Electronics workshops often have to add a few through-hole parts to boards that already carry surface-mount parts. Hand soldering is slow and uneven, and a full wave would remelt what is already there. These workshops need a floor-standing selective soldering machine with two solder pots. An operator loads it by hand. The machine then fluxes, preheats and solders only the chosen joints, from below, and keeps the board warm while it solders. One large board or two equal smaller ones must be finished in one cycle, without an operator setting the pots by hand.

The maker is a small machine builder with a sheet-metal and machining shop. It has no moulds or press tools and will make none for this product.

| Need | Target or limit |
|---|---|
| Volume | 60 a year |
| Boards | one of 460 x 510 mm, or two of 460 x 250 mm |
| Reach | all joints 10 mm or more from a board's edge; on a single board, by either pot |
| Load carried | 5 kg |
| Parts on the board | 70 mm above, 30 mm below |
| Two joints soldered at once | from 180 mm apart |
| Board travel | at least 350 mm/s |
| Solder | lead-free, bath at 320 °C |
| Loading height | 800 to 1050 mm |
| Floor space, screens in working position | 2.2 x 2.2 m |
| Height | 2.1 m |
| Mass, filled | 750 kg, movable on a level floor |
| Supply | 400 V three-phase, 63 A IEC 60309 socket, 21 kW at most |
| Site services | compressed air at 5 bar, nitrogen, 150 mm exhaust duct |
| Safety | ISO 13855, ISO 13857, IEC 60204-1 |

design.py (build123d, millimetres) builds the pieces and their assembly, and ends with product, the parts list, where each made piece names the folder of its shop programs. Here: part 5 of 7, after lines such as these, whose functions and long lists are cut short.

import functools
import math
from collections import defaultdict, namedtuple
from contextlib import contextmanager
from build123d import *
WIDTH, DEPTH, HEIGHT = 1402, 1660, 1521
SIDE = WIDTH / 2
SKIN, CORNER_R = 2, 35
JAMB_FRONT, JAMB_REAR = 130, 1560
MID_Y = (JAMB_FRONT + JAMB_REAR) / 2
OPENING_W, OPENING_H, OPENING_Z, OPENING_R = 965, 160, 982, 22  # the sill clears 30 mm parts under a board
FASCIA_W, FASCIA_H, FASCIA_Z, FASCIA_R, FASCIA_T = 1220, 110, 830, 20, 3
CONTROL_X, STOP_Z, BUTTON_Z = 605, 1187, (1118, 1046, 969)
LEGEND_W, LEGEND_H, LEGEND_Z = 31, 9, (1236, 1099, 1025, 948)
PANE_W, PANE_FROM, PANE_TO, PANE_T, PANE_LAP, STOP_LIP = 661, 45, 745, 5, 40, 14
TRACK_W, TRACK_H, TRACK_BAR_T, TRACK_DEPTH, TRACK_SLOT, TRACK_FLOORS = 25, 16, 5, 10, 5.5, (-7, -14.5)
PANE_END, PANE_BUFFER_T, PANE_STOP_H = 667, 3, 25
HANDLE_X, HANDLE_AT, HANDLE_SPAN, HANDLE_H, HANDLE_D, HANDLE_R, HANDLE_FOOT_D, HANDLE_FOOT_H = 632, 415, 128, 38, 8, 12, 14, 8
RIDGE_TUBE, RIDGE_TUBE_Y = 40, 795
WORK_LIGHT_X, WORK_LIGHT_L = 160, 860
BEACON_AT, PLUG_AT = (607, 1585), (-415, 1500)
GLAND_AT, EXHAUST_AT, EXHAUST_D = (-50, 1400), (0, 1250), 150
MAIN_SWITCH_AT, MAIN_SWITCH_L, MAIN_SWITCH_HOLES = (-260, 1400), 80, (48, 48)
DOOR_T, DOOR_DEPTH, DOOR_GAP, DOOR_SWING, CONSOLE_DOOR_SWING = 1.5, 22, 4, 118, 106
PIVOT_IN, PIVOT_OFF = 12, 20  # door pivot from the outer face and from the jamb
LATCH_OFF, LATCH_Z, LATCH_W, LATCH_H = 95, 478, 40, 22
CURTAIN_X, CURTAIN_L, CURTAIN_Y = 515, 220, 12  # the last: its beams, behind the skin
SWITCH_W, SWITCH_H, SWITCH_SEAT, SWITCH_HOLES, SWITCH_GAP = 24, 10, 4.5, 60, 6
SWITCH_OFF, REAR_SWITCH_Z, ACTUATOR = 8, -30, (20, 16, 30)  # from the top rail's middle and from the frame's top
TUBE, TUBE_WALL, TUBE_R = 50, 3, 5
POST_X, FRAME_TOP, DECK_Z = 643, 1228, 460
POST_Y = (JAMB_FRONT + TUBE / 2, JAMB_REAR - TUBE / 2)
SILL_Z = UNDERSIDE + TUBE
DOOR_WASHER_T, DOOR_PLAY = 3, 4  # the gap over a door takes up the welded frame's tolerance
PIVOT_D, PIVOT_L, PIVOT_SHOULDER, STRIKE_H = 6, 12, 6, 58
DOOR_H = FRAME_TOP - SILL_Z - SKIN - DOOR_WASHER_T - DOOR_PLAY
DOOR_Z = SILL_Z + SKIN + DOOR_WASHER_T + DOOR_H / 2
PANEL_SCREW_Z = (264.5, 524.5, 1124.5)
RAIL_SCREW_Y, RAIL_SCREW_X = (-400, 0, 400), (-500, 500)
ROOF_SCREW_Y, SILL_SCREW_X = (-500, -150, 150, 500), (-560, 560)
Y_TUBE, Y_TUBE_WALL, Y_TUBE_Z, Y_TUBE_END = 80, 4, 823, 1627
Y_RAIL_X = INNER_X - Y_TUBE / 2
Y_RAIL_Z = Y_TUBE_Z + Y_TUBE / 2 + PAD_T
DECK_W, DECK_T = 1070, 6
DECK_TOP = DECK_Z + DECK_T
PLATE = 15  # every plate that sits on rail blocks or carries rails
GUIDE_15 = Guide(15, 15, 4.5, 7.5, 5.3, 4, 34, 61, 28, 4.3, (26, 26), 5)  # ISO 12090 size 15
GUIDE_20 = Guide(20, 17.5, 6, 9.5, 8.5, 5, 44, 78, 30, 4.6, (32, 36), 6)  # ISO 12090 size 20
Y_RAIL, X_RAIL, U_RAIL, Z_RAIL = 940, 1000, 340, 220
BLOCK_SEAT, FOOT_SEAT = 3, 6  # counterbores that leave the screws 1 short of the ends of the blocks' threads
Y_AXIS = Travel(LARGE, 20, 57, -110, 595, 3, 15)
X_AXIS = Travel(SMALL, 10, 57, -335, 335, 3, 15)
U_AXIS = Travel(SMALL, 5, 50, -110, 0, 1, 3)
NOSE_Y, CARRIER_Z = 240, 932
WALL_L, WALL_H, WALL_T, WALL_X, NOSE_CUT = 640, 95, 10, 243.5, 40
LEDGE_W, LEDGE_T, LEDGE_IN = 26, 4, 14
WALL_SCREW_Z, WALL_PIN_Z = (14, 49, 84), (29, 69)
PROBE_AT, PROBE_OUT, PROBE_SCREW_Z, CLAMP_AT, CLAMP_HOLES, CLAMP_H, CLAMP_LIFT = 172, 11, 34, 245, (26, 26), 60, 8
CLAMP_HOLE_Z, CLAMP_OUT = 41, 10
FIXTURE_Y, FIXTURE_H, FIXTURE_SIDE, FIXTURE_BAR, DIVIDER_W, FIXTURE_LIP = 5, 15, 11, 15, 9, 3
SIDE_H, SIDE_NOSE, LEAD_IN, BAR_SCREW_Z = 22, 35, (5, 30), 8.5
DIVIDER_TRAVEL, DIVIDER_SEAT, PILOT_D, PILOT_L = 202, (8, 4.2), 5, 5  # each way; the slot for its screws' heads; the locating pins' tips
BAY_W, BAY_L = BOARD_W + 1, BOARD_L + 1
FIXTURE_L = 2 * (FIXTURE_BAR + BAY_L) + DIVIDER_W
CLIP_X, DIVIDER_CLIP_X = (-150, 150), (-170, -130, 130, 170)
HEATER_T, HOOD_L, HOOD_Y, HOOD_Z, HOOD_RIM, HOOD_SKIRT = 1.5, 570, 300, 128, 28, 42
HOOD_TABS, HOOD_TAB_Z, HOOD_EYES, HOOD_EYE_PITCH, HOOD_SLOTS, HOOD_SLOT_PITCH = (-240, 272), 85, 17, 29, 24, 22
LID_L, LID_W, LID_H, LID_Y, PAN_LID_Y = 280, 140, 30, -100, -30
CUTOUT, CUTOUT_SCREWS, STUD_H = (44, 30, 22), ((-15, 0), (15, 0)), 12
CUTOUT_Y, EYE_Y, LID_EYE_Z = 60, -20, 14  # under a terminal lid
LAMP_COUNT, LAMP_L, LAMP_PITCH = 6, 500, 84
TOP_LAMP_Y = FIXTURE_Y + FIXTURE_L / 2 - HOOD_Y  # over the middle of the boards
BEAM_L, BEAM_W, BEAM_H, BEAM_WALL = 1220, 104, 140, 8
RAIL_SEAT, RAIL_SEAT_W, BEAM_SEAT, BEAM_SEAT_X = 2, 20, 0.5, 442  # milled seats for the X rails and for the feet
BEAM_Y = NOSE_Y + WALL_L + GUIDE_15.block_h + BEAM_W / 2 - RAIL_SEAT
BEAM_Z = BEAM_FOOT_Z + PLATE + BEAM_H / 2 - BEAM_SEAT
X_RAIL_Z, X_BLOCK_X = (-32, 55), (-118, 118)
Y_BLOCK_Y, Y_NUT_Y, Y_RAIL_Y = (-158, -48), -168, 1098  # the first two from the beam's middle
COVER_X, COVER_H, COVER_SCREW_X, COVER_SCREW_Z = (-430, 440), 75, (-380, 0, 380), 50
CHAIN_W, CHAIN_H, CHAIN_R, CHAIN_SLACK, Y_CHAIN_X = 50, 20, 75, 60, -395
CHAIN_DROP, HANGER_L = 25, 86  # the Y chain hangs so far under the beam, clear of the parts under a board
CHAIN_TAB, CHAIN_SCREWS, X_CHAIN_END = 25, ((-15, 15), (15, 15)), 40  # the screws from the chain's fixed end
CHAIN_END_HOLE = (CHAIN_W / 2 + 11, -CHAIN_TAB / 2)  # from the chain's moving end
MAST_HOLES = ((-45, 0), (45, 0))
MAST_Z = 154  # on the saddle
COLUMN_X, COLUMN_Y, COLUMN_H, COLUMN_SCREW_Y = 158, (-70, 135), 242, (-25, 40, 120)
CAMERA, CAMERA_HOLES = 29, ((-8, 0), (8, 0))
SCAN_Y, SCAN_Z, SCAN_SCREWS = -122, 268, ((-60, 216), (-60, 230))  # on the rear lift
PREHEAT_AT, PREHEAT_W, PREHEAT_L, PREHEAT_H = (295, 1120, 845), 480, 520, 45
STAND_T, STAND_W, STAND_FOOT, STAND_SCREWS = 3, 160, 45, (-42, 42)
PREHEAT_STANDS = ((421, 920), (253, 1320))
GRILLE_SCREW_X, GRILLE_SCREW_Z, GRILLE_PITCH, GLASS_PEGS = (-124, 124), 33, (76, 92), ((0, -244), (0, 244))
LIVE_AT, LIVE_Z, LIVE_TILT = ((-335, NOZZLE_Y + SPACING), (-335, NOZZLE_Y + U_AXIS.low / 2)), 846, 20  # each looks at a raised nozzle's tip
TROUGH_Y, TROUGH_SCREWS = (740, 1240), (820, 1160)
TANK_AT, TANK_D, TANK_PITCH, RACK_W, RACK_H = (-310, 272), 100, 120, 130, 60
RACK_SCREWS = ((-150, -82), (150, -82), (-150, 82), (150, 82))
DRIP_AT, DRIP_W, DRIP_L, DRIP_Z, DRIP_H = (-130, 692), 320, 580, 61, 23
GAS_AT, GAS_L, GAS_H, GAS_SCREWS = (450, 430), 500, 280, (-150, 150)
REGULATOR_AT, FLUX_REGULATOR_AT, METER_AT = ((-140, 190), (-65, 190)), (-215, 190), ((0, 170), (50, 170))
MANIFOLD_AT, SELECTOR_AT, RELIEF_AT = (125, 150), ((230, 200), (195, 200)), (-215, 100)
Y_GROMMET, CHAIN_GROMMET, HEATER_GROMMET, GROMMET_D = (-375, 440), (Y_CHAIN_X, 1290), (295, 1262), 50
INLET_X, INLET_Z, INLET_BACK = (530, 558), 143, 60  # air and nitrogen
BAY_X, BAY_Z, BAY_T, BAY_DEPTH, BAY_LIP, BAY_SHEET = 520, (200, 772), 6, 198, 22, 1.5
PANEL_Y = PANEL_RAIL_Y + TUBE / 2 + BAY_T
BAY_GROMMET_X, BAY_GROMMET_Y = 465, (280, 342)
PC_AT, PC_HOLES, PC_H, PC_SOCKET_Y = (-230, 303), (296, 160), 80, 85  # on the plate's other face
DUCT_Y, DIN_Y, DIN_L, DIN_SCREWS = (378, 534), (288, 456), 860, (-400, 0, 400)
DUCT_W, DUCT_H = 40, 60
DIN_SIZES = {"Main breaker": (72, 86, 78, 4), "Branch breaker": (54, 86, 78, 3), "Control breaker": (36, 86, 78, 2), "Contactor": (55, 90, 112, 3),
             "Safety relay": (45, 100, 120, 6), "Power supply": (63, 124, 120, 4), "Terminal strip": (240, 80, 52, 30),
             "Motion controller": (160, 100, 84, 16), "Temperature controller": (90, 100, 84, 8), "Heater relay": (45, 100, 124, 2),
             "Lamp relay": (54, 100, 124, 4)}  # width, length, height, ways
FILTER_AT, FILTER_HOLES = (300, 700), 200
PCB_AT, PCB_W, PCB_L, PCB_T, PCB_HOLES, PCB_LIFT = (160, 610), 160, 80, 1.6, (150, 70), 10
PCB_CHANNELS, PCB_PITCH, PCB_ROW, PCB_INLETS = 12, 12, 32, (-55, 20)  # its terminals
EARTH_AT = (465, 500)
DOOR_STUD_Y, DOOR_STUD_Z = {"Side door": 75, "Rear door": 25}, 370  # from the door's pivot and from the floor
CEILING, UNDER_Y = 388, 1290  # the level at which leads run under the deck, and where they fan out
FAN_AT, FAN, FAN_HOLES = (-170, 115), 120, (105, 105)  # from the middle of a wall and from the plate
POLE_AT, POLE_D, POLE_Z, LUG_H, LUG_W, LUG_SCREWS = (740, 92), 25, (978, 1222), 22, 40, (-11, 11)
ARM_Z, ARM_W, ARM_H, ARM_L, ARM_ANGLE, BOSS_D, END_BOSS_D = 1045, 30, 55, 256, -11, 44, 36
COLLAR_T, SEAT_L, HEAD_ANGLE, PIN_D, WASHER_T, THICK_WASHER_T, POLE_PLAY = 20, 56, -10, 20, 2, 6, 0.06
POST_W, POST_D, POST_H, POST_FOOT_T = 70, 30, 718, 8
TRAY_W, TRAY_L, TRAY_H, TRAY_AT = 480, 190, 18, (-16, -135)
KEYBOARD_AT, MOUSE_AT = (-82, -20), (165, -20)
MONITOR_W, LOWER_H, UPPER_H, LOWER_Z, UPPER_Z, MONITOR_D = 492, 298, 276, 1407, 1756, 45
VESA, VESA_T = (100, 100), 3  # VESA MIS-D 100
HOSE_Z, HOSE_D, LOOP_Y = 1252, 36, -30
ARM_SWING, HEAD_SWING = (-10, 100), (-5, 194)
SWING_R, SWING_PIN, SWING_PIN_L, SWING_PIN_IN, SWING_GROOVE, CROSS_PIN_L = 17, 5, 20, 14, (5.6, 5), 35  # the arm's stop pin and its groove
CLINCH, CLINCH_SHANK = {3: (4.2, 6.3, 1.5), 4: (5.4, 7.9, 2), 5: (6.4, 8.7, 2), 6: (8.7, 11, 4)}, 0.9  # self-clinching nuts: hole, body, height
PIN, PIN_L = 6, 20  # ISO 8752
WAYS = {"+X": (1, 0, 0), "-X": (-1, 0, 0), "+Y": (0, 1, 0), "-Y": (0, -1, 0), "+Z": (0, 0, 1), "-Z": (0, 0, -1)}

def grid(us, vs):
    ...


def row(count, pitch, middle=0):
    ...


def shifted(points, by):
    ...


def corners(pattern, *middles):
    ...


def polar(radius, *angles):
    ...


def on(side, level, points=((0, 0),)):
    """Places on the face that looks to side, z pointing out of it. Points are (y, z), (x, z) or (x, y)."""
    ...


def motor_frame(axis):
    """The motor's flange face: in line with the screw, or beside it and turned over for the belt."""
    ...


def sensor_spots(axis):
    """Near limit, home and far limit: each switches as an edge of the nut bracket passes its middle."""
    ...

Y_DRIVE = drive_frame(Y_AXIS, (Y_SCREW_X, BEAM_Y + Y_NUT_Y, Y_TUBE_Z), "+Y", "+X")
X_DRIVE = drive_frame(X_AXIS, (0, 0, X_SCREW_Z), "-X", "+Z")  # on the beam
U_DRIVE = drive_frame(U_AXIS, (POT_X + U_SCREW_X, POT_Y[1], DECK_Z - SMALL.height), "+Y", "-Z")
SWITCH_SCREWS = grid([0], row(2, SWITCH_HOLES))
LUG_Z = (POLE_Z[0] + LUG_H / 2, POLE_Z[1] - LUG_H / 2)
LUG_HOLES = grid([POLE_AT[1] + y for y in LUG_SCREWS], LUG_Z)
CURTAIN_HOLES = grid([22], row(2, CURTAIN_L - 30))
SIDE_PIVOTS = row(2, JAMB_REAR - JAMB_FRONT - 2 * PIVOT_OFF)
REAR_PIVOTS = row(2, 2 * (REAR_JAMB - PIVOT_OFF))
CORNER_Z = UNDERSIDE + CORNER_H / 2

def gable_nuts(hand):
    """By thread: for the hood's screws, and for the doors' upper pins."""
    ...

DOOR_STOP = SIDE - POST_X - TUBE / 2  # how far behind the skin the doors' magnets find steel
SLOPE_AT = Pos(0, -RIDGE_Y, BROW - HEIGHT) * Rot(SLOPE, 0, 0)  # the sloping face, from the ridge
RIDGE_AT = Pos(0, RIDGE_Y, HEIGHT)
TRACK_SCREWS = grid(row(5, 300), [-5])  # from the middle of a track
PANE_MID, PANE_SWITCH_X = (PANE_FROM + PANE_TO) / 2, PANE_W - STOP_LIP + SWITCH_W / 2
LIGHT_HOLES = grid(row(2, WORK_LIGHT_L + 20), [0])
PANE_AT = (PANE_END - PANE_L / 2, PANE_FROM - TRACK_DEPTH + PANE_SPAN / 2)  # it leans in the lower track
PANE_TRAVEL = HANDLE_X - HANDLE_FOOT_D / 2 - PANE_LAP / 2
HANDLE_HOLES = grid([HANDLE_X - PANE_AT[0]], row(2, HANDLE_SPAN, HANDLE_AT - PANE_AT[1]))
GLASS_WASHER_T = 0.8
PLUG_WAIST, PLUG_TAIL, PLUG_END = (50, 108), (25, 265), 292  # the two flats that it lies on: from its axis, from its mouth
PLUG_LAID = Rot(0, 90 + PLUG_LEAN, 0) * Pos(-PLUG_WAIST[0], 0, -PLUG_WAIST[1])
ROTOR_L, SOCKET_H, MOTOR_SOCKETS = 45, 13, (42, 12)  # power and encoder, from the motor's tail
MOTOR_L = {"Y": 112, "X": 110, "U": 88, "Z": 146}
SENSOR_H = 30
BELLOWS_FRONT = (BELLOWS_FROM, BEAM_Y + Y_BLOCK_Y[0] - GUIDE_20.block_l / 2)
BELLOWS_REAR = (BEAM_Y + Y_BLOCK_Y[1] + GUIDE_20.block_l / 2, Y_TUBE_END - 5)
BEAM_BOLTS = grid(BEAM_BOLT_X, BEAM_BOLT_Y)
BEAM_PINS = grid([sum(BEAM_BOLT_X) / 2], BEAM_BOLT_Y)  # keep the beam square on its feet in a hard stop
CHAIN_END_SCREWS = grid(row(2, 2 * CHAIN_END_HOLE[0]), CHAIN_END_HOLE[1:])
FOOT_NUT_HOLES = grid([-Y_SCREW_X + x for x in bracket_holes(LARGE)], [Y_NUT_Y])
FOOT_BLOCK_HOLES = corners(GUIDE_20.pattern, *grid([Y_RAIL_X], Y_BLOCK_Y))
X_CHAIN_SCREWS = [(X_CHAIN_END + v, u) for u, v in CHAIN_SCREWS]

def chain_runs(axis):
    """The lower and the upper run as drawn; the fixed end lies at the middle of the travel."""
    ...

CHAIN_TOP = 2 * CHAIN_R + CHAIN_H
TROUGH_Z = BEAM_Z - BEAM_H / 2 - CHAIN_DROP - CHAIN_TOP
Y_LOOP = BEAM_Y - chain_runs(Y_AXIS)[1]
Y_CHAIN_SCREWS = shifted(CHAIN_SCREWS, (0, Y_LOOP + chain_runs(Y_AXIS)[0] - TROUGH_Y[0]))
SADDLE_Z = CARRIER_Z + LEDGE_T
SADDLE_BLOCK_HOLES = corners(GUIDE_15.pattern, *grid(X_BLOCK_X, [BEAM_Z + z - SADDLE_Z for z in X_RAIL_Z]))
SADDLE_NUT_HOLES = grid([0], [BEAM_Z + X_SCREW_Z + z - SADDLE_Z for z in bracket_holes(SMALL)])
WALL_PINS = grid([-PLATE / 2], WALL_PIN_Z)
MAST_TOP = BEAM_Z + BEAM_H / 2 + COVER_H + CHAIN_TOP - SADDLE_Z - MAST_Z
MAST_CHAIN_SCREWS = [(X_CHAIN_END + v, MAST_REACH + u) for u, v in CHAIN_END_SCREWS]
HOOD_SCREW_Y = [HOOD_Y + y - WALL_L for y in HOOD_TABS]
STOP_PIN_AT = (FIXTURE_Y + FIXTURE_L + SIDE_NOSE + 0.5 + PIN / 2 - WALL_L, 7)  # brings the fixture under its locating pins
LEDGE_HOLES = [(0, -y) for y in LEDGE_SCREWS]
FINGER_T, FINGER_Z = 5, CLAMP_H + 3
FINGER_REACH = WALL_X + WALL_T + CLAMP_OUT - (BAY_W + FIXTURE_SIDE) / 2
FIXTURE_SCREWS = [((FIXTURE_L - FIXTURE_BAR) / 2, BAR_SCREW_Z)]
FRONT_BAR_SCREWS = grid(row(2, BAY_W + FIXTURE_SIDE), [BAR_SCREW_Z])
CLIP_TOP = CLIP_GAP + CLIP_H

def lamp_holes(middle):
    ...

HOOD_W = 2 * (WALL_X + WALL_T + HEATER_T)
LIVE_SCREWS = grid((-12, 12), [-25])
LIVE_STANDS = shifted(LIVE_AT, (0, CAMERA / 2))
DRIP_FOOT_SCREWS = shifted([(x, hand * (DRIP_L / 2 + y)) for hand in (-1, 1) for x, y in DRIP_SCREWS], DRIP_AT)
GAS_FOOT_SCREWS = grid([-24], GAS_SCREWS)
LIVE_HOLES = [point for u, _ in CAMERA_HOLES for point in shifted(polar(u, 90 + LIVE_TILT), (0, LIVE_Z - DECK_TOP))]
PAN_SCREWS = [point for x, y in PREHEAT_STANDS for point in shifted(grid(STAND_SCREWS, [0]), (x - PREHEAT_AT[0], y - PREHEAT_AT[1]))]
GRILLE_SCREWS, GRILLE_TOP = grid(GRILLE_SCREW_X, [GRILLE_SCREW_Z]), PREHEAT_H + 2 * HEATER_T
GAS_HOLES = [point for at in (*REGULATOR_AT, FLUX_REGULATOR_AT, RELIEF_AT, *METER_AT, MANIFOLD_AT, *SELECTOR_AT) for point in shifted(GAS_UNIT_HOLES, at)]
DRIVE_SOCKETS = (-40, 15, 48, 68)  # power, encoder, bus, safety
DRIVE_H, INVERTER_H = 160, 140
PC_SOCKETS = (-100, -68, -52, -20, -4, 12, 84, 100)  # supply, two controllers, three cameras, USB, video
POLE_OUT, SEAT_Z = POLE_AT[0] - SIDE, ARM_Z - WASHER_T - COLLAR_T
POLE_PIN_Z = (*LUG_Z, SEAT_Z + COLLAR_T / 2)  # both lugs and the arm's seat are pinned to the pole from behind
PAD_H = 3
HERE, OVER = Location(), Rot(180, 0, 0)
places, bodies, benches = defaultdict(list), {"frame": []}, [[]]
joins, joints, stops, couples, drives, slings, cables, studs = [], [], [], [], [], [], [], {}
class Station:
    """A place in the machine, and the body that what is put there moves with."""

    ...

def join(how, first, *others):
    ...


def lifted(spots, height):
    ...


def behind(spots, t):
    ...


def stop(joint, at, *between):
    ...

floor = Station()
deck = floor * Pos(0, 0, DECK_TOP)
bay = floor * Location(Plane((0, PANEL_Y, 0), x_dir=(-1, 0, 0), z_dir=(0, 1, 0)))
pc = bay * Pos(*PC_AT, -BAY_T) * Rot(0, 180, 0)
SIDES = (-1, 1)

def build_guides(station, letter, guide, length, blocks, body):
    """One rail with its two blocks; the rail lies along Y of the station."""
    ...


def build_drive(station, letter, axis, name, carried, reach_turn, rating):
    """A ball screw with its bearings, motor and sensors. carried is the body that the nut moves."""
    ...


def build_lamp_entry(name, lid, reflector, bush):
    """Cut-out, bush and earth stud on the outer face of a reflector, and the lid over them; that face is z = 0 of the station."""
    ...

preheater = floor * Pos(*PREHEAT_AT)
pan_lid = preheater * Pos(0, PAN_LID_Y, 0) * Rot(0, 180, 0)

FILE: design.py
def build_deck_units(rear_lift):
    drip = deck * Pos(*DRIP_AT)
    with drip.aside("drip tray", path=[[0, 0, 7], [-240, 0, 0]]):
        join("weld", drip.put("Drip tray", Pos(0, 0, DRIP_Z)), drip.put("Front tray end", Pos(0, -DRIP_L / 2, 0), way="-Y"), drip.put("Rear tray end", Pos(0, DRIP_L / 2, 0), way="+Y"))
    deck.screw("Cap", 6, 8, on("+Z", STAND_T, DRIP_FOOT_SCREWS))
    back = rear_lift * Pos(COLUMN_X + PLATE, 0, 0)
    with back.aside("scanner", "+X", 150):
        back.put("Scanner bracket")
        back.put("Camera", Pos(0, SCAN_Y, SCAN_Z), way="-X")
        back.screw("Cap", 3, 8, on("+X", 4, shifted(CAMERA_HOLES, (SCAN_Y, SCAN_Z))))
    back.screw("Cap", 4, 12, on("+X", 4, SCAN_SCREWS), 140)
    for at in PREHEAT_STANDS:
        (deck * Pos(*at)).put_with_nuts("Preheater stand", 5, on("+Z", PREHEAT_AT[2] - DECK_TOP, grid(STAND_SCREWS, [0])), STAND_T)
        deck.screw("Cap", 6, 10, on("+Z", STAND_T, shifted(grid(STAND_SCREWS, [0]), at)))
    heater = preheater
    with heater.aside("preheater"):
        reflector = heater.put("Preheater pan")
        heater.clinch(reflector, 3, on("+Y", PREHEAT_L / 2, GRILLE_SCREWS) + on("-Y", -PREHEAT_L / 2, GRILLE_SCREWS), HEATER_T)
        build_lamp_entry("preheater", pan_lid, reflector, ("-Z", -HEATER_T))
        heater.put("Infrared lamp", *[Pos(x, 0, HEATER_T) for x in row(LAMP_COUNT, LAMP_PITCH)])
        heater.screw("Button", 4, 8, on("-Z", 0, lamp_holes(0)))
    heater.screw("Button", 5, 8, on("+Z", HEATER_T, PAN_SCREWS))
    grille = heater.put_with_nuts("Preheater grille", 3, on("+Z", GRILLE_TOP, GLASS_PEGS), HEATER_T)
    heater.screw("Button", 3, 5, on("+Y", PREHEAT_L / 2 + HEATER_T, GRILLE_SCREWS) + on("-Y", -PREHEAT_L / 2 - HEATER_T, GRILLE_SCREWS))
    heater.screw("Cap", 3, 5, on("+Z", GRILLE_TOP, GLASS_PEGS))
    join("rests", heater.put("Preheater glass", Pos(0, 0, GRILLE_TOP), travel=30), grille)
    rack = deck * Pos(*TANK_AT)
    rack.put("Tank rack")
    rack.screw("Cap", 6, 8, on("+Z", HEATER_T, RACK_SCREWS))
    for tank in rack.put("Flux tank", *[Pos(x, 0, 0) for x in row(3, TANK_PITCH)]):
        join("rests", tank, "Deck-1")
    gas = deck * Pos(*GAS_AT)
    gas.put("Gas panel")
    gas.screw("Cap", 6, 10, on("+Z", STAND_T, GAS_FOOT_SCREWS))
    for name, spots in (("Regulator", REGULATOR_AT), ("Flux regulator", [FLUX_REGULATOR_AT]), ("Flowmeter", METER_AT), ("Valve manifold", [MANIFOLD_AT]),
                        ("Cleaner valve", SELECTOR_AT), ("Relief valve", [RELIEF_AT])):
        gas.put(name, *[Pos(0, *at) for at in spots], way="+X")
    gas.screw("Cap", 4, 10, on("-X", -STAND_T, GAS_HOLES))
    for at in LIVE_STANDS:
        stand = deck * Pos(*at)
        stand.put("Camera stand")
        stand.screw("Cap", 6, 10, on("+Z", STAND_T, LIVE_SCREWS))
        stand.put("Camera", Pos(0, 0, LIVE_Z - DECK_TOP) * Rot(0, -LIVE_TILT, 0) * Location(Plane.YZ))
        stand.screw("Cap", 3, 8, on("+Y", STAND_T, LIVE_HOLES))
    (deck * Pos(Y_CHAIN_X, TROUGH_Y[0], 0)).put_with_nuts("Chain trough", 4, on("+Z", TROUGH_Z - DECK_TOP, Y_CHAIN_SCREWS), SKIN)
    deck.screw("Cap", 6, 10, on("+Z", SKIN, grid([Y_CHAIN_X], TROUGH_SCREWS)))


beam = Station(Pos(0, BEAM_Y, BEAM_Z), "beam")
carrier = Station(Pos(0, NOSE_Y + WALL_L, SADDLE_Z), "carrier")
roof_of_hood = carrier * Pos(0, HOOD_Y - WALL_L, HOOD_Z - LEDGE_T)
top_lid = roof_of_hood * Pos(0, LID_Y, 0)
y_chain = floor * Pos(Y_CHAIN_X, Y_LOOP, TROUGH_Z + CHAIN_TOP / 2)
x_chain = beam * Pos(X_CHAIN_END - chain_runs(X_AXIS)[0], 0, BEAM_H / 2 + COVER_H + CHAIN_TOP / 2) * Rot(0, 0, -90)


def build_chain(loop, letter, axis, carried):
    """Its fixed end is screwed down here; the angles at its moving end go with the carried body, and are screwed to it later."""
    loop.put(f"{letter} chain")
    last_link = Pos(0, chain_runs(axis)[1] + CHAIN_END_HOLE[1], CHAIN_TOP / 2)
    loop.of(carried).put(f"{letter} chain end", *[last_link * Rot(0, 0, turn) * Pos(CHAIN_W / 2, 0, 0) for turn in (0, 180)], together=True)
    loop.screw("Button", 4, 6, on("+Z", 2 - CHAIN_TOP / 2, shifted(CHAIN_SCREWS, (0, chain_runs(axis)[0]))))


def build_gantry():
    for s in SIDES:
        guide = floor * Pos(s * Y_RAIL_X, Y_RAIL_Y, Y_RAIL_Z)
        build_guides(guide, "Y", GUIDE_20, Y_RAIL, [BEAM_Y + y - Y_RAIL_Y for y in Y_BLOCK_Y], "beam")
        for name, y, runner in zip(("Front bellows", "Rear bellows"), (BELLOWS_FRONT[0], BELLOWS_REAR[0]), bodies["beam"][-2:]):
            pleats = guide.put(name, Pos(0, y - Y_RAIL_Y, 0), travel=40)
            join("glue", pleats, f"Y beam-{SIDES.index(s) + 1}", runner)
            slings.append([pleats, "frame", "beam"])
    build_chain(y_chain, "Y", Y_AXIS, "beam")
    feet = beam * Pos(0, 0, BEAM_SEAT - BEAM_H / 2 - PLATE)
    for s, name in zip(SIDES, ("Left beam foot", "Right beam foot")):
        feet.put(name, Pos(s * Y_RAIL_X, 0, 0))
        feet.screw("Cap", 5, 14, on("+Z", PLATE - FOOT_SEAT, [(s * x, y) for x, y in FOOT_BLOCK_HOLES]))
    feet.screw("Cap", 6, 30, on("+Z", PLATE, [(-x, y) for x, y in FOOT_NUT_HOLES]))
    with beam.aside("beam"):
        beam.put("X beam")
        for z in X_RAIL_Z:
            build_guides(beam * Location(Plane((0, RAIL_SEAT - BEAM_W / 2, z), x_dir=(0, 0, 1), z_dir=(0, -1, 0))), "X", GUIDE_15, X_RAIL, X_BLOCK_X, "carrier")
        build_drive(beam * X_DRIVE, "X", X_AXIS, "X", "carrier", 90, (1.27, 400))
        carrier.put("Saddle", way="-Y")
        carrier.screw("Cap", 4, 16, on("-Y", BLOCK_SEAT - PLATE, SADDLE_BLOCK_HOLES))
        carrier.screw("Cap", 6, 30, on("-Y", -PLATE, SADDLE_NUT_HOLES))
    beam.screw("Cap", 6, 20, on("+Z", BEAM_WALL - BEAM_H / 2, [(s * x, y) for s in SIDES for x, y in BEAM_BOLTS]), BEAM_H)
    for s, name in zip(SIDES, ("Left beam foot-1", "Right beam foot-1")):
        for pin in beam.insert("Spring pin", on("+Z", BEAM_WALL - BEAM_H / 2 - PIN_L, [(s * x, y) for x, y in BEAM_PINS]), BEAM_H + PIN_L):
            join("press", pin, "X beam-1", name)
    beam.put("Chain hanger", Pos(Y_CHAIN_X, CHAIN_END_HOLE[1], -BEAM_H / 2), way="+Y")
    beam.screw("Cap", 4, 40, on("-Z", -BEAM_H / 2 - CHAIN_DROP - 6, shifted(CHAIN_END_SCREWS, (Y_CHAIN_X, 0))))
    (beam * Pos(0, 0, BEAM_H / 2)).put_with_nuts("Screw cover", 4, on("+Z", COVER_H, X_CHAIN_SCREWS), SKIN)
    beam.screw("Button", 5, 8, on("+Y", BEAM_W / 2 + SKIN, grid(COVER_SCREW_X, [COVER_SCREW_Z])))
    build_chain(x_chain, "X", X_AXIS, "carrier")
    mast = carrier * Pos(0, -PLATE, MAST_Z)
    mast.put("Chain mast")
    mast.screw("Cap", 5, 12, on("-Y", -SKIN, MAST_HOLES))
    mast.screw("Button", 4, 8, on("+Z", MAST_TOP + SKIN, MAST_CHAIN_SCREWS))


def build_carrier():
    for s, way, inward, hand in zip(SIDES, ("-X", "+X"), ("+X", "-X"), ("Left", "Right")):
        wall = carrier * Pos(s * (WALL_X + WALL_T / 2), 0, 0)
        clamp = wall * Pos(s * WALL_T / 2, -CLAMP_AT, 0) * Rot(0, 0, 90 - 90 * s)
        finger = clamp.of(f"{hand.lower()} clamp")
        with wall.aside(f"{hand.lower()} wall", way, 60):
            plate = wall.put("Carrier wall")
            wall.put(f"{hand} ledge", way="-Z")
            wall.screw("Sunk", 4, 12, on("-Z", -LEDGE_T, LEDGE_HOLES))
            join("press", plate, *wall.insert("Spring pin", on(inward, s * (WALL_T / 2 - 2), [STOP_PIN_AT]), 30))
            unit = [clamp.put("Clamp cylinder", way="+X"), finger.put("Clamp rod", together=True)]
            clamp.screw("Cap", 4, 30, on("+X", 2 * CLAMP_OUT, corners(CLAMP_HOLES, (0, CLAMP_HOLE_Z))))
            finger.put("Clamp finger", Pos(CLAMP_OUT, 0, FINGER_Z), way="-X", travel=50)
            finger.put("Locating pin", Pos(CLAMP_OUT - FINGER_REACH, 0, SIDE_H), way="-X", travel=30)
            finger.screw("Button", 4, 12, on("+Z", FINGER_Z + FINGER_T, grid((CLAMP_OUT - FINGER_REACH, CLAMP_OUT), [0])))
            if s < 0:
                probe = wall * Pos(-WALL_T / 2, -PROBE_AT, 0)
                probe.put("Probe block", way="-X")
                probe.screw("Cap", 4, 14, on("-X", -6, [(0, PROBE_SCREW_Z)]))
                probe.put("Probe pin", Pos(-PROBE_OUT, 0, 2), way="-Z", travel=30)
        wall.screw("Cap", 6, 25, on(way, s * WALL_T / 2, grid([-PLATE / 2], WALL_SCREW_Z)))
        for pin in wall.insert("Spring pin", lifted(on(way, s * WALL_T / 2, WALL_PINS), -PIN_L), 30):
            join("press", pin, plate, "Saddle-1")
        clamp.joint(finger.body, "slide", finger.body, "+Z", (0, CLAMP_LIFT), at=(CLAMP_OUT, 0, 0))
        drives.append({"joint": finger.body, "by": unit, "rated": 60, "peak": 75, "speed": 50})
        stop(finger.body, CLAMP_LIFT, *unit)
    hood = roof_of_hood
    with hood.aside("top heater", travel=80):
        reflector = hood.put("Top heater hood")
        build_lamp_entry("top heater", top_lid, reflector, ("+Z", 0))
        hood.put("Infrared lamp", *[Pos(x, TOP_LAMP_Y, -HEATER_T) * OVER for x in row(LAMP_COUNT, LAMP_PITCH)], way="-Z")
        hood.screw("Button", 4, 8, on("+Z", 0, lamp_holes(TOP_LAMP_Y)))
    tabs = grid(HOOD_SCREW_Y, [HOOD_TAB_Z])
    carrier.screw("Button", 4, 10, on("+X", HOOD_W / 2, tabs) + on("-X", -HOOD_W / 2, tabs))
    fixture = (carrier * Pos(0, FIXTURE_Y + FIXTURE_L / 2 - WALL_L, 0)).of("fixture")
    raised = {name: [0, 0, CLAMP_LIFT] for body in ("left clamp", "right clamp") for name in bodies[body]}
    with fixture.aside("fixture", "-Y", 850, aside=raised):
        fixture.put("Fixture divider")
        bars = [Rot(0, 0, turn) * Pos(0, (FIXTURE_BAR - FIXTURE_L) / 2, 0) for turn in (0, 180)]
        fixture.put("Fixture bar", bars[1])
        sides = []
        for s, way, name in zip(SIDES, ("-X", "+X"), ("Datum side", "Fixture side")):
            side = fixture * Pos(s * BAY_W / 2, 0, 0)
            sides.append(side.put(name, way=way))
            side.screw("Sunk", 4, 20, on(way, s * FIXTURE_SIDE, FIXTURE_SCREWS))
            side.screw("Cap", 4, 16, on(way, s * (FIXTURE_SIDE - DIVIDER_SEAT[1]), [(0, BAR_SCREW_Z)]))
        fixture.put("Front bar", bars[0], way="-Y")
        fixture.screw("Button", 4, 25, on("-Y", -FIXTURE_L / 2, FRONT_BAR_SCREWS))
        fixture.put("Work board", *[Pos(0, y, FIXTURE_LIP) for y in row(2, BAY_L + DIVIDER_W)])
        clips = [bar * Pos(x, 0, FIXTURE_H) for bar in bars for x in CLIP_X] + [Pos(x, 0, FIXTURE_H) * Rot(0, 0, 180 * (k in (1, 2))) for k, x in enumerate(DIVIDER_CLIP_X)]
        fixture.put("Board clip", *clips, travel=30)
        fixture.insert("Clip spring", lifted(clips, CLIP_TOP), 30)
        fixture.insert("Clip post", clips, 45)
    opened = {"left clamp": CLAMP_LIFT, "right clamp": CLAMP_LIFT}
    carrier.joint("fixture", "slide", "fixture", "-Y", (0, 850), at=(0, -WALL_L / 2, 0), comes_out=True, lifts_off=True, after=opened, holds_by=["Locating pin-1", sides[0]])
    for k, (name, side) in enumerate(zip(opened, sides), 1):
        stop(name, 0, f"Locating pin-{k}", side)


def build_front():
    face = on("-Y", 0, grid((-CONTROL_X, CONTROL_X), BUTTON_Z))
    stop_spots = on("-Y", 0, grid((-CONTROL_X, CONTROL_X), [STOP_Z]))
    with floor.aside("front panel", "-Y"):
        panel = floor.put("Front panel")
        join("weld", panel, floor.put("Console doubler", Pos(SIDE - SKIN, POLE_AT[1], sum(POLE_Z) / 2), way="-X"))
        floor.clinch(panel, 5, on("+Y", JAMB_FRONT, grid((-POST_X, POST_X), PANEL_SCREW_Z)), SKIN)
        floor.earth("front panel", panel, on("+Y", SKIN, [(-300, CEILING)]))
        posts = [floor * Pos(s * CURTAIN_X, SKIN, OPENING_Z) * Rot(0, 90 - 90 * s, 0) for s in SIDES]
        for post in posts:
            join("weld", panel, post.put_with_nuts("Curtain bracket", 4, on("-X", 0, CURTAIN_HOLES), SKIN, "+Y"))
        for post in posts:
            post.put("Light curtain", way="-X")
            post.screw("Cap", 4, 8, on("-X", -3, CURTAIN_HOLES))
        join("glue", panel, floor.put("Fascia", Pos(0, 0, FASCIA_Z), way="-Y"), floor.put("Diffuser", Pos(0, 0, FASCIA_Z), way="-Y"),
             floor.put("Status light", Pos(0, SKIN, FASCIA_Z), way="+Y"),
             *floor.put("Legend plate", *[Pos(x, 0, z) for x, z in grid((-CONTROL_X, CONTROL_X), LEGEND_Z)], way="-Y"))
        floor.insert("Stop guard", stop_spots, 30)
        floor.insert("Stop button", lifted(stop_spots, 3), 100)
        floor.insert("Stop nut", behind(stop_spots, SKIN), 50)
        floor.insert("Push button", face, 40)
        floor.insert("Button nut", behind(face, SKIN), 40)
        floor.insert("Hose grommet", on("+X", SIDE, [(POLE_AT[1], HOSE_Z)]), 20)
    floor.screw("Cap", 5, 8, on("+Y", JAMB_FRONT + TUBE_WALL, grid((-POST_X, POST_X), PANEL_SCREW_Z)), TUBE)


slope = floor * RIDGE_AT * SLOPE_AT
plug = floor * Pos(PLUG_AT[0] + PLUG_WAIST[1], PLUG_AT[1], HEIGHT) * PLUG_LAID


def build_switch(switch, screw_length):
    switch.put("Door switch", travel=30)
    switch.screw("Cap", 4, screw_length, on("+Z", SWITCH_H - SWITCH_SEAT, SWITCH_SCREWS), SWITCH_H)


def build_skins():
    for s in SIDES:
        sill = floor * Pos(s * SIDE, MID_Y, SILL_Z) * Rot(0, 0, 90 - 90 * s)
        with sill.aside(f"side sill {SIDES.index(s) + 1}", "+X", 100):
            sheet = sill.put("Side sill")
            join("weld", sheet, *sill.put("Door strike", *[Pos(-DOOR_STOP, y, SKIN) for y in (-LATCH_OFF, LATCH_OFF)]))
        sill.screw("Button", 6, 16, on("+Z", SKIN, grid([POST_X - SIDE], RAIL_SCREW_Y)))
        with floor.aside(f"rear corner {SIDES.index(s) + 1}", (s, 0, 0), 150):
            corner = floor.put("Rear corner", Pos(s * SIDE, DEPTH, CORNER_Z) * Rot(0, 90 - 90 * s, 0))
            floor.clinch(corner, 5, on("-Y", JAMB_REAR, grid([s * POST_X], PANEL_SCREW_Z)), SKIN)
        floor.screw("Cap", 5, 8, on("-Y", JAMB_REAR - TUBE_WALL, grid([s * POST_X], PANEL_SCREW_Z)), TUBE)
        build_switch(floor * Pos(s * (POST_X + SWITCH_OFF), MID_Y, FRAME_TOP - TUBE) * OVER, 16)
    with floor.aside("rear sill", "+Y", 150):
        sheet = floor.put("Rear sill", Pos(0, DEPTH, SILL_Z))
        join("weld", sheet, *floor.put("Door strike", *[Pos(x, DEPTH - DOOR_STOP, SILL_Z + SKIN) * Rot(0, 0, 90) for x in (-LATCH_OFF, LATCH_OFF)]))
        floor.insert("Tube grommet", on("+Z", SILL_Z + SKIN, grid(INLET_X, [DEPTH - INLET_BACK])), 15)
        floor.insert("Gas inlet", on("+Y", DEPTH, grid(INLET_X, [INLET_Z])), 30)
        floor.insert("Inlet nut", on("-Y", DEPTH - SKIN, grid(INLET_X, [INLET_Z])), 30)
    floor.screw("Button", 6, 16, on("+Z", SILL_Z + SKIN, grid(SILL_SCREW_X, POST_Y[1:])))


glazing = slope * Pos(0, 0, -SKIN)
TRACKS = (Pos(0, PANE_FROM - TRACK_W / 2, 0), Pos(0, PANE_TO + TRACK_W / 2, 0) * Rot(0, 0, 180))
PANE_ENDS = [glazing * Pos(0, PANE_MID, 0) * Rot(0, 0, 90 - 90 * s) for s in SIDES]


def build_panes(sheets):
    """The left pane slides over the right one; either comes out when the upper track is unscrewed."""
    for s, name, end, sheet, level in zip(SIDES, ("left pane", "right pane"), PANE_ENDS, sheets, TRACK_FLOORS):
        buffer = end.put("Pane buffer", Pos(PANE_END, 0, -TRACK_BAR_T - 0.5), way="-X", travel=30)
        join("glue", buffer, sheet)
        build_switch(end * Pos(PANE_SWITCH_X, 0, -PANE_STOP_H) * OVER, 10)
        pane = (glazing * Pos(s * PANE_AT[0], PANE_AT[1], level - TRACK_BAR_T + PANE_T / 2)).of(name)
        holes = on("+Z", PANE_T / 2, [(s * u, v) for u, v in HANDLE_HOLES])
        with pane.aside(name, path=[pane.way((-60 * s, 0, 0)), pane.way((0, 0, -400))]):
            glass = pane.put("Pane", Rot(0, 90 - 90 * s, 0))
            feet = pane.insert("Handle foot", holes, 20)
            pane.put("Handle", Pos(s * HANDLE_HOLES[0][0], HANDLE_AT - PANE_AT[1], PANE_T / 2 + HANDLE_FOOT_H))
            pane.insert("Glass washer", behind(holes, PANE_T), 10)
            pane.screw("Button", 4, 20, behind(holes, PANE_T + GLASS_WASHER_T))
            under = Pos(s * (HANDLE_HOLES[0][0] + 2), PANE_MID - PANE_AT[1], -PANE_T / 2) * OVER * Rot(0, 0, 90)
            join("glue", glass, pane.put("Switch actuator", under, way="-Z", travel=20))
        pane.of("frame").joint(name, "slide", name, (-s, 0, 0), (0, PANE_TRAVEL))
        stop(name, 0, glass, buffer)
    for name in ("left pane", "right pane"):
        stop(name, PANE_TRAVEL, "Pane-1", feet[0])
    for at in TRACKS:
        track = glazing * at * Pos(0, 0, -TRACK_BAR_T)
        track.put("Pane track", path=[track.way((0, -TRACK_DEPTH - 2, 0)), track.way((0, 0, -55)), glazing.way((0, -800, 0))])
        track.screw("Button", 4, 20, on("-Z", -TRACK_H, TRACK_SCREWS))


def build_hood():
    header = floor * Pos(0, DEPTH, FRAME_TOP)
    with floor.aside("hood"):
        roof = floor.put("Roof", RIDGE_AT)
        ridge = floor.put("Ridge tube", Pos(0, RIDGE_TUBE_Y, HEIGHT - SKIN - RIDGE_TUBE / 2), way="-Z")
        stop_holes = on("-Z", -PANE_STOP_H, shifted(SWITCH_SCREWS, (PANE_SWITCH_X, 0)))
        pane_stops = [end.put_with_nuts("Pane stop", 4, stop_holes, SKIN, "-Z") for end in PANE_ENDS]
        join("weld", roof, ridge, *pane_stops, *glazing.put("Track bar", *TRACKS, way="-Z"))
        with header.aside("rear header", "-Z", 100):
            back = header.put("Rear header")
            header.clinch(back, 5, on("-Z", 0, grid(REAR_PIVOTS, [-PIVOT_IN])), SKIN)
            header.clinch(back, 4, on("+Y", -DOOR_STOP, grid(row(2, SWITCH_HOLES), [REAR_SWITCH_Z])), SKIN)
        gables = []
        for s, name in zip(SIDES, ("Left gable", "Right gable")):
            wall = floor * Pos(s * SIDE, MID_Y, FRAME_TOP)
            with wall.aside(name.lower(), "-Z", 100):
                gables.append(wall.put(name))
                for d, holes in gable_nuts(s).items():
                    wall.clinch(gables[-1], d, holes, SKIN)
        join("weld", roof, back, *gables, floor.put("Exhaust collar", Pos(*EXHAUST_AT, HEIGHT)))
        for s, sheet in zip(SIDES, gables):
            stay = Pos(s * POST_X, POST_Y[1], FRAME_TOP + SKIN + STAND_T / 2) * Rot(0, 90 - 90 * s, 0)
            join("weld", floor.put("Header stay", stay, path=[[0, 0, 20], [-s * 200, -100, 0], [0, 0, -100]]), back, sheet)
        floor.earth("hood", back, on("-Y", DEPTH - SKIN, [(500, GLAND_AT[1])]))
        build_panes(pane_stops)
        light = floor * Pos(WORK_LIGHT_X, RIDGE_TUBE_Y, HEIGHT - SKIN - RIDGE_TUBE)
        light.rivet(4, [(ridge, spot) for spot in on("-Z", 0, LIGHT_HOLES)])
        light.put("Work light", way="-Z")
        light.screw("Cap", 4, 12, on("-Z", -3, LIGHT_HOLES))
        build_switch(header * on("+Y", -DOOR_STOP, [(0, REAR_SWITCH_Z)])[0] * Rot(0, 0, 90), 10)
        isolator = floor * on("+Y", DEPTH, [MAIN_SWITCH_AT])[0]
        isolator.put("Main switch", Pos(0, 0, -SKIN), way="-Z")
        isolator.put("Switch handle", travel=30)
        isolator.screw("Button", 4, 12, on("+Z", 4, corners(MAIN_SWITCH_HOLES)))
        floor.put("Beacon stalk", Pos(*BEACON_AT, HEIGHT))
        floor.put("Beacon lens", Pos(*BEACON_AT, HEIGHT), together=True)
        floor.put("Beacon nut", Pos(*BEACON_AT, HEIGHT - SKIN) * OVER, way="-Z", travel=30)
        floor.insert("Mains gland", on("+Y", DEPTH, [GLAND_AT]), 30)
        floor.insert("Gland nut", on("-Y", DEPTH - SKIN, [GLAND_AT]), 30)
    floor.screw("Cap", 6, 12, on("-Z", FRAME_TOP - TUBE_WALL, grid((-POST_X, POST_X), [MID_Y + y for y in ROOF_SCREW_Y])), TUBE)  # from below, in the open doorways
    join("rests", plug.put("Plug body", way="-X"), roof)
    plug.put("Plug ring", together=True)
    plug.put("Plug shroud", together=True)


arm = Station(Pos(*POLE_AT, ARM_Z) * Rot(0, 0, ARM_ANGLE), "console arm")
head = Station(arm.at * Pos(ARM_L, 0, ARM_H + WASHER_T) * Rot(0, 0, HEAD_ANGLE - ARM_ANGLE), "console head")
HEAD_Z = ARM_Z + ARM_H + WASHER_T


pole = floor * Pos(*POLE_AT, 0)


def build_console_arm():
    grub = (POLE_D - POLE_PLAY) / 2 + 6
    with floor.aside("console arm", "+X", 100):
        bar = pole.put("Pole", Pos(0, 0, POLE_Z[0]))
        seat = pole.put("Arm seat", Pos(0, 0, SEAT_Z), way="-Z", travel=140)
        pin = pole.put("Swing pin", Pos(SWING_R, 0, SEAT_Z + COLLAR_T - SWING_PIN_IN), travel=20)
        join("press", seat, pin)
        pole.put("Arm washer", Pos(0, 0, ARM_Z - WASHER_T), travel=200)
        for end in ARM_SWING:
            stop("console arm", end, "Console arm-1", pin)
        arm.put("Console arm", travel=200)
        pole.put("Collar washer", Pos(0, 0, ARM_Z + ARM_H), travel=140)
        pole.put("Pole collar", Pos(0, 0, HEAD_Z), travel=140)
        lugs = [pole.put("Pole lug", Pos(0, 0, z), way=way, travel=40) for way, z in zip(("-Z", "+Z"), LUG_Z)]
        for cross_pin, hub in zip(pole.insert("Cross pin", on("+Y", LUG_W / 2 - CROSS_PIN_L, grid([0], POLE_PIN_Z)), CROSS_PIN_L + 5), (*lugs, seat)):
            join("press", cross_pin, hub, bar)
        pole.screw("Set", 6, 6, on("+X", grub, grid([0], (*LUG_Z, HEAD_Z + COLLAR_T / 2))))
    floor.screw("Cap", 6, 20, on("-X", SIDE - SKIN - 5, LUG_HOLES))


def build_console_head():
    washer = head.of(arm.body).put("Head washer", Pos(0, 0, -WASHER_T), travel=20)
    with head.aside("console head", travel=100):
        foot = head.put("Post foot")
        join("weld", foot, head.put("Head pin", way="-Z"))
        post = head.put("Monitor post", Pos(0, 0, POST_FOOT_T))
        mounts = [head * Pos(0, -POST_D / 2, z - HEAD_Z) for z in (LOWER_Z, UPPER_Z)]
        join("weld", post, foot, *[mount.put("Vesa plate", way="-Y") for mount in mounts])
        head.earth("console", post, on("+Y", POST_D / 2, [(0, 110)]))
        tray = head.put("Keyboard tray", Pos(*TRAY_AT, POST_FOOT_T))
        join("weld", foot, tray)
    under = Pos(0, 0, -WASHER_T - ARM_H)
    head.put("Thick washer", under, way="-Z", travel=30)
    head.put("Head nut", under * OVER, way="-Z", travel=30)
    for mount, which in zip(mounts, ("Lower", "Upper")):
        mount.put(f"{which} monitor", Pos(0, -VESA_T, 0), way="-Y")
        mount.put(f"{which} screen", Pos(0, -VESA_T, 0), together=True)
        mount.screw("Cap", 4, 10, on("+Y", 0, corners(VESA)))
    desk = head * Pos(*TRAY_AT, POST_FOOT_T + SKIN)
    join("rests", desk.put("Keyboard", Pos(*KEYBOARD_AT), travel=60), tray)
    pad = desk.put("Mouse pad", Pos(150, 0, 0), travel=60)
    join("rests", pad, tray)
    join("rests", desk.put("Mouse", Pos(*MOUSE_AT, PAD_H), travel=60), pad)
    pole.joint("console arm", "hinge", arm.body, "+Z", ARM_SWING, at=(0, 0, ARM_Z), holds_by=["Arm washer-1", "Console arm-1"])
    head.of(arm.body).joint("console head", "hinge", head.body, "+Z", HEAD_SWING, holds_by=[washer, foot])


DOOR_X, DOOR_Y = SIDE - PIVOT_IN, DEPTH - PIVOT_IN
DOORS = [("right front door", (DOOR_X, MID_Y + SIDE_PIVOTS[0]), 0, False), ("right rear door", (DOOR_X, MID_Y + SIDE_PIVOTS[1]), 0, True),
         ("left rear door", (-DOOR_X, MID_Y + SIDE_PIVOTS[1]), 180, False), ("left front door", (-DOOR_X, MID_Y + SIDE_PIVOTS[0]), 180, True),
         ("rear right door", (REAR_PIVOTS[1], DOOR_Y), 90, False), ("rear left door", (REAR_PIVOTS[0], DOOR_Y), 90, True)]

def build_doors():
    """The doors are hung last, one by one: each is hooked on its upper pin, swung in, and screwed to its sill from below."""
    floor.insert("Pivot pin", on("-Z", FRAME_TOP + SKIN - CLINCH_SHANK, [at for _, at, _, _ in DOORS]), 15)
    actuator_z = FRAME_TOP + REAR_SWITCH_Z - SWITCH_W / 2 - SWITCH_GAP - ACTUATOR[1] / 2
    for name, at, facing, flipped in DOORS:
        upright = (floor * Pos(*at, DOOR_Z) * Rot(0, 0, facing)).of(name)
        leaf = upright * (OVER if flipped else HERE)
        kind, span = ("Rear door", REAR_PIVOTS[1]) if facing == 90 else ("Side door", SIDE_PIVOTS[1])
        stud, actuator = on("-X", PIVOT_IN - DOOR_T, [(y, (z - DOOR_Z) * (-1 if flipped else 1)) for y, z in ((DOOR_STUD_Y[kind], DOOR_STUD_Z), (span - 18, actuator_z))])
        swung_in = {"at": upright.point(0, 0, DOOR_H / 2), "axis": upright.way("-Y"), "angle": 2}
        with leaf.aside(name, path=[[0, 0, -PIVOT_L], upright.way((100, 0, 0))], turn=swung_in):
            sheet = leaf.put(kind)
            upright.clinch(sheet, 5, on("-Z", -DOOR_H / 2), DOOR_T)
            leaf.earth(name, sheet, [stud])
            join("glue", sheet, leaf.put("Switch actuator", actuator, way="-X", travel=30))
        upright.of("frame").put("Door washer", Pos(0, 0, -DOOR_H / 2 - DOOR_WASHER_T), way="+X", travel=40)
        upright.insert("Pivot screw", on("-Z", DOOR_T - CLINCH_SHANK - DOOR_H / 2), 80)
        join("snap", sheet, *leaf.put("Door latch", *[Pos(PIVOT_IN, span - LATCH_OFF, z) for z in (-LATCH_Z, LATCH_Z)], way="+X", travel=40))
        swing = CONSOLE_DOOR_SWING if name == DOORS[0][0] else DOOR_SWING
        leaf.of("frame").joint(name, "hinge", name, "-Z", (0, swing), holds_by="hand")  # shut, the magnets of its latches hold it


# ================================================================ cables and tubes
# They are tied to the frame, deck and carrier every 200; the ties and the push-in fittings are left out
POWER, SIGNAL, SLEEVED, EARTH, AIR, FLUX = "black rubber", "#77797d plastic", "#ece6d6 silicone", "#8fbf2a plastic", "#8fc8f0 plastic", "#f0efe6 plastic"
EDGE_X, FRONT_Y = DECK_W / 2 + 35, 85  # the gaps beside the deck and behind the front panel
NOOK = (SIDE - 40, DEPTH - 50)  # inside a rear corner


def lead(d, finish, *corners_):
    """Straight runs between corners, each corner rounded to four diameters."""
    corners_ = [b for a, b in zip((None, *corners_), corners_) if not a or (b[1] - a[1]).length > 0.5]
    ways = [(b[1] - a[1]).normalized() for a, b in zip(corners_, corners_[1:])]
    spans = [(b[1] - a[1]).length for a, b in zip(corners_, corners_[1:])]
    room = [span * (0.95 if k in (0, len(spans) - 1) else 0.48) for k, span in enumerate(spans)]
    through = [(*corners_[0], ways[0])]
    for k, (body, at) in enumerate(corners_[1:-1]):
        cut = min(4 * d * math.tan(math.radians(ways[k].get_angle(ways[k + 1])) / 2), room[k], room[k + 1])
        if cut > 0.5:
            through.append((body, at - ways[k] * cut, ways[k]))
        through.append((body, at + ways[k + 1] * cut, ways[k + 1]))
    through.append((*corners_[-1], ways[-1]))
    cables.append({"d": d, "finish": finish, "through": [[body, [round(v, 1) for v in at], [round(v, 3) for v in way]] for body, at, way in through]})


def arch(d, finish, station, start, end, way, height):
    """A link that leaves both its ends along one way."""
    rise = Vector(WAYS[way]) * height
    lead(d, finish, station(*start), station(*Vector(start) + rise), station(*Vector(end) + rise), station(*end))


def terminal(name, copy=1, side=-1, x=0):
    _, length, height, _ = DIN_SIZES[name]
    return (places[name][copy - 1] * Pos(x, side * (length / 2 - 8), height - 18)).position


def socket(name, copy, which, along=0):
    return (places[name][copy - 1] * Pos(0, DRIVE_SOCKETS[which] + along, (DRIVE_H if name == "Servo drive" else INVERTER_H) + 12)).position


def computer(k):
    return pc(PC_SOCKETS[k], PC_SOCKET_Y, PC_H + 3)[1]


def board_plug(channel):
    """The output board's terminals: outputs 0 to 11 along its upper edge, then supply and inputs along the lower."""
    x, y = (row(PCB_CHANNELS, PCB_PITCH)[channel], PCB_ROW) if channel < PCB_CHANNELS else (PCB_INLETS[channel - PCB_CHANNELS], -PCB_ROW)
    return bay(PCB_AT[0] + x, PCB_AT[1] + y, PCB_LIFT + PCB_T + 7)[1]


def into_duct(terminal_at, d):
    """From a terminal into a lane of the nearest wiring duct, in the bay's own coordinates."""
    x, y, z = (bay.at.inverse() * Pos(terminal_at)).position
    lane = min(DUCT_Y, key=lambda duct: abs(duct - y)) + row(4, (DUCT_W - 10 - d) / 3)[len(cables) % 4]
    over = min(max(z, DUCT_H) + 18 + 3 * d, BAY_DEPTH - d)
    return [(x, y, z), (x, y, over), (x, lane, over), (x, lane, row(3, 12, 36)[len(cables) % 3])]


def from_bay(start, *plan, d=6):
    """From a terminal along its duct, out through a grommet, and under the deck along points in plan. The PC's leads start outside."""
    onward = [floor(x, y, CEILING) for x, y in plan]
    if start.Y < PANEL_Y:
        return [floor(*start), floor(start.X, UNDER_Y, CEILING), *onward]
    inside = into_duct(start, d)
    grommet = (math.copysign(BAY_GROMMET_X, -plan[0][0]), BAY_GROMMET_Y[len(cables) % 2])
    (x, y), (_, lane, level) = in_grommet(grommet, len(cables) % 7 if d < 12 else 6), inside[-1]
    return [*[bay(*at) for at in (*inside, (x, lane, level), (x, y, level), (x, y, -50))], floor(-x, UNDER_Y, CEILING), *onward]


def link(d, finish, start, end):
    """Between two terminals of the bay, in a lane of the wiring ducts."""
    if end.Y < PANEL_Y:
        return lead(d, finish, *from_bay(start, (end.X, UNDER_Y)), floor(*end))
    first, last = into_duct(start, d), into_duct(end, d)
    (x0, y0, level), (x1, y1, _) = first[-1], last[-1]
    if y0 != y1:
        x = math.copysign(DIN_L / 2 + 3 * d + 3 * (len(cables) % 4), x0 + x1)
        first += [(x, y0, level), (x, y1, level)]
    elif abs(x0 - x1) < 8 * d:
        first, last = [[way[0], (*way[0][:2], max(first[1][2], last[1][2]))] for way in (first, last)]
    lead(d, finish, *[bay(*at) for at in first + last[::-1]])


def upward(start, z):
    """From the bay up the right rear corner."""
    return [*from_bay(start, (EDGE_X, UNDER_Y), (EDGE_X, NOOK[1]), NOOK), floor(*NOOK, z)]


def in_grommet(at, k):
    """Six places round the middle of a grommet, and the middle."""
    return shifted(polar(12 * (k < 6), 60 * k), at)[0]


def servo_leads(station, letter, axis, number, way_there):
    """Power, encoder and sensor cables of one axis. way_there(k) gives the corners from the bay to near the drive."""
    s, motor = axis.size, station * motor_frame(axis)
    for k, d in enumerate((8, 6)):
        z, x = MOTOR_SOCKETS[k] - MOTOR_L[letter], s.frame / 2 + SOCKET_H
        lead(d, POWER, *way_there(k, socket("Servo drive", number, k)), motor(x + 40, 0, z), motor(x, 0, z))
    near, home, far = [(spot * Pos(0, 0, SENSOR_H)).position + Vector(0, 4, 0) for spot in sensor_spots(axis)]
    first, last = (far, near) if axis is X_AXIS else (near, far)
    lead(4, SIGNAL, *way_there(2, terminal("Motion controller", x=10 * number - 75)), station(*first + Vector(24, 0, 0)), station(*first))
    arch(2, SIGNAL, station, near, home, "+X", 12)
    arch(3, SIGNAL, station, home, far, "+X", 18)


def wire_lamps(name, lid, middle, way_there):
    """A bank in star: each phase feeds one pair of lamps at their front ends, and all rear ends are joined to the neutral."""
    front, rear = row(2, LAMP_L - 20, middle)
    block_y, low, z = CUTOUT_Y - CUTOUT[1] / 2, -HEATER_T - 3, -HEATER_T - 14
    pairs = row(LAMP_COUNT // 2, 2 * LAMP_PITCH)
    lead(10, SLEEVED, *way_there, lid(0, LID_L / 2 + 40, LID_EYE_Z), lid(0, CUTOUT_Y + CUTOUT[1] / 2, LID_EYE_Z))
    lead(3, EARTH, lid(-CUTOUT[0] / 2, CUTOUT_Y, STUD_H), studs[name](0, 0, 0))
    for x, y in grid(pairs, [front]) + grid(row(LAMP_COUNT - 1, LAMP_PITCH), [rear]):
        lead(3, SLEEVED, lid(x - LAMP_PITCH / 2 + 9, y, z), lid(x + LAMP_PITCH / 2 - 9, y, z))
    for u, v, x, y in [(u, -1.5, x + LAMP_PITCH / 2, front) for u, x in zip(row(3, 3), pairs)] + [(0, 2, -LAMP_PITCH / 2, rear)]:
        holder, near = [y + math.copysign(off, middle - y) for off in (10, 35 + u)]
        lead(3, SLEEVED, lid(u, block_y, 20 - 2 * v), lid(u, EYE_Y + v, 20 - 2 * v), lid(u, EYE_Y + v, z - 5), lid(u + 12 * (v > 0), near, low), lid(x, near, low), lid(x, holder, low))


def heater_switch(k, side=-1, x=0):
    """Relays 1 and 2 feed the pots, 3 and 4 the nitrogen, 5 and 6 the lower and upper lamps."""
    return terminal("Heater relay", k, side, x) if k <= 4 else terminal("Lamp relay", k - 4, side, x)


def wire_bay():
    strip = functools.partial(terminal, "Terminal strip", 1)
    line, load = [bay(FILTER_AT[0] + s * 70, FILTER_AT[1], 70)[1] for s in SIDES]
    for start, end in ((terminal("Main breaker"), line), (load, terminal("Contactor", 1, 1)), (terminal("Contactor", 1), terminal("Contactor", 2, 1)), (terminal("Contactor", 2), strip(-1, -110))):
        link(12, POWER, start, end)
    link(5, EARTH, strip(-1, 110), bay(*EARTH_AT, 16)[1])
    link(6, POWER, load, terminal("Control breaker", side=1))
    link(6, POWER, terminal("Control breaker"), terminal("Power supply", x=-20))
    for k in (1, 2, 3):
        link(8, POWER, strip(-1, 16 * k - 110), terminal("Branch breaker", k, 1))
    link(10, POWER, strip(-1, -46), terminal("Contactor", 3, 1))
    link(10, POWER, terminal("Contactor", 3), terminal("Contactor", 4, 1))
    for k in (4, 5):
        link(8, POWER, terminal("Contactor", 4, x=18 * k - 90), terminal("Branch breaker", k, 1))
    for k in range(1, 5):  # coil and mirror contact
        link(4, SIGNAL, terminal("Safety relay", (k + 1) // 2, x=8 * (k % 2) - 19), terminal("Contactor", k, x=18))
    for k in range(1, 6):
        link(6, POWER, terminal("Branch breaker", 1, x=8 * k - 24), socket("Servo drive", k, 0, -16))
        link(4, SIGNAL, socket("Servo drive", k - 1, 2, 6) if k > 1 else terminal("Motion controller", x=-70), socket("Servo drive", k, 2, -6))
        link(4, SIGNAL, terminal("Safety relay", 2, 1, 4 * k - 8), socket("Servo drive", k, 3))  # stop, torque off, and on drives 4 and 5 the brake's 24 V
    for k in (1, 2):
        link(6, POWER, terminal("Branch breaker", 2, x=16 * k - 24), socket("Pump inverter", k, 0, -16))
        link(4, SIGNAL, terminal("Motion controller", side=1, x=10 * k - 70), socket("Pump inverter", k, 2))
        link(3, SIGNAL, terminal("Safety relay", 2, x=4 * k), socket("Pump inverter", k, 3))
        link(3, SIGNAL, terminal("Safety relay", k, x=-4), terminal("Motion controller", x=50 + 5 * k))
        link(5, POWER, board_plug(k + 9), (places["Fan"][k - 1] * Pos(FAN / 2 + 2.5, 0, 12)).position)
        link(5, POWER, terminal("Power supply", side=1), terminal("Safety relay", k, 1, -19))
    for k in range(1, 7):
        link(7, POWER, terminal("Branch breaker", max(3, k - 1), x=6 * k - 21), heater_switch(k, x=-11))
        link(3, SIGNAL, terminal("Temperature controller", x=11 * k - 50), heater_switch(k, x=11))
        link(2, SIGNAL, terminal("Temperature controller", side=1, x=11 * k - 50), heater_switch(k, 1))  # the thermocouple, out of the heater's sleeve
    for end in (computer(0), terminal("Motion controller", side=1, x=70), terminal("Temperature controller", x=39), board_plug(12)):
        link(5, POWER, terminal("Power supply", side=1), end)
    link(3, SIGNAL, terminal("Safety relay", x=18), terminal("Safety relay", 2))
    link(8, SIGNAL, terminal("Motion controller", side=1, x=40), board_plug(13))
    link(5, SIGNAL, terminal("Motion controller", side=1, x=55), computer(1))
    link(4, SIGNAL, terminal("Temperature controller", x=28), computer(2))


def in_chain(loop, axis, across):
    lower, upper = chain_runs(axis)
    return [loop(across, lower, -CHAIN_R), *[loop(across, -u, v) for u, v in polar(CHAIN_R / math.cos(math.pi / 12), *range(-75, 76, 30))], loop(across, upper, CHAIN_R)]


def wire_gantry():
    def to_y(k, start):
        x, y = in_grommet(Y_GROMMET, 2 * k)
        return [*from_bay(start, (x, y)), floor(x, y, Y_TUBE_Z - (0, 60, 39)[k])]

    def to_u(k, start):
        return [*from_bay(start, (-70 - 10 * k, 690)), floor(-70 - 10 * k, 640, 342)]

    def to_beam(k, start):
        """Up behind the beam. Only the sensors' lead stays there; the others lie on the screw cover, clear of the rear doors and header."""
        x, y = in_grommet(CHAIN_GROMMET, k)
        across, (lane, level) = (-17.5, -10, -4.5, 3, 10.5, 15, 19.5)[k], lanes[k]
        return [*start, floor(x, y, CEILING), floor(x, y, TROUGH_Z + CHAIN_H / 2), *in_chain(y_chain, Y_AXIS, across),
                beam(Y_CHAIN_X + across, back, -BEAM_H / 2 - CHAIN_DROP - CHAIN_H / 2), beam(Y_CHAIN_X + across, back, level),
                beam(COVER_X[0] - 40 if k == 2 else -240, lane, level)]

    def to_x(k, start):
        return [*to_beam(k, from_bay(start, in_grommet(CHAIN_GROMMET, k))), beam(COVER_X[0] - 40, 36, lanes[k][1]) if k == 2 else beam(200, *lanes[k])]

    def to_carrier(k, start):
        across, top, turn = (15, 6, 1, -4)[k - 3], MAST_Z + MAST_TOP - CHAIN_H / 2, (170, 150, 145, 140)[k - 3]
        return [*to_beam(k, start), beam(turn, *lanes[k]), beam(turn, -across, lanes[k][1]), *in_chain(x_chain, X_AXIS, across),
                carrier(95 + across, BEAM_Y - NOSE_Y - WALL_L - across, top), carrier(95 + across, -40, top), carrier(95 + across, -40, 139 if k == 3 else 200)]

    back = BEAM_W / 2 + 16
    lanes = ((46, 166), (37, 165), (back, 124), *grid((48, 40, 35, 30), [155]))  # from the beam's middle: rearward, and up
    servo_leads(floor * Y_DRIVE, "Y", Y_AXIS, 1, to_y)
    servo_leads(beam * X_DRIVE, "X", X_AXIS, 2, to_x)
    servo_leads(floor * U_DRIVE, "U", U_AXIS, 3, to_u)
    wire_lamps("top heater", top_lid, TOP_LAMP_Y - LID_Y, to_carrier(3, from_bay(heater_switch(6, 1), in_grommet(CHAIN_GROMMET, 3))))
    x = WALL_X + WALL_T + PROBE_OUT
    lead(4, POWER, *to_carrier(4, from_bay(terminal("Motion controller", x=0), in_grommet(CHAIN_GROMMET, 4))), carrier(-x, -40, 200), carrier(-x, -40, 60), carrier(-x - 18, -PROBE_AT, 60), carrier(-x - 18, -PROBE_AT, 21), carrier(-x - 2, -PROBE_AT, 21))
    for n, y in enumerate((13, -13)):
        x, valve, out = WALL_X + WALL_T + 2 * CLAMP_OUT + 12, manifold_port(2, n), 20 + 6 * n
        trunk = to_carrier(5 + n, [floor(*valve), floor(valve.X, valve.Y, 720 + 6 * n), floor(EDGE_X + 6 * n, valve.Y, 720 + 6 * n), floor(EDGE_X + 6 * n, valve.Y, CEILING)])
        for s in SIDES:
            lead(4, POWER, *(trunk if s < 0 else trunk[-1:]), carrier(s * (x + out), -40, 200), carrier(s * (x + out), -40, 13), carrier(s * (x + out), y - CLAMP_AT, 13), carrier(s * x, y - CLAMP_AT, 13))
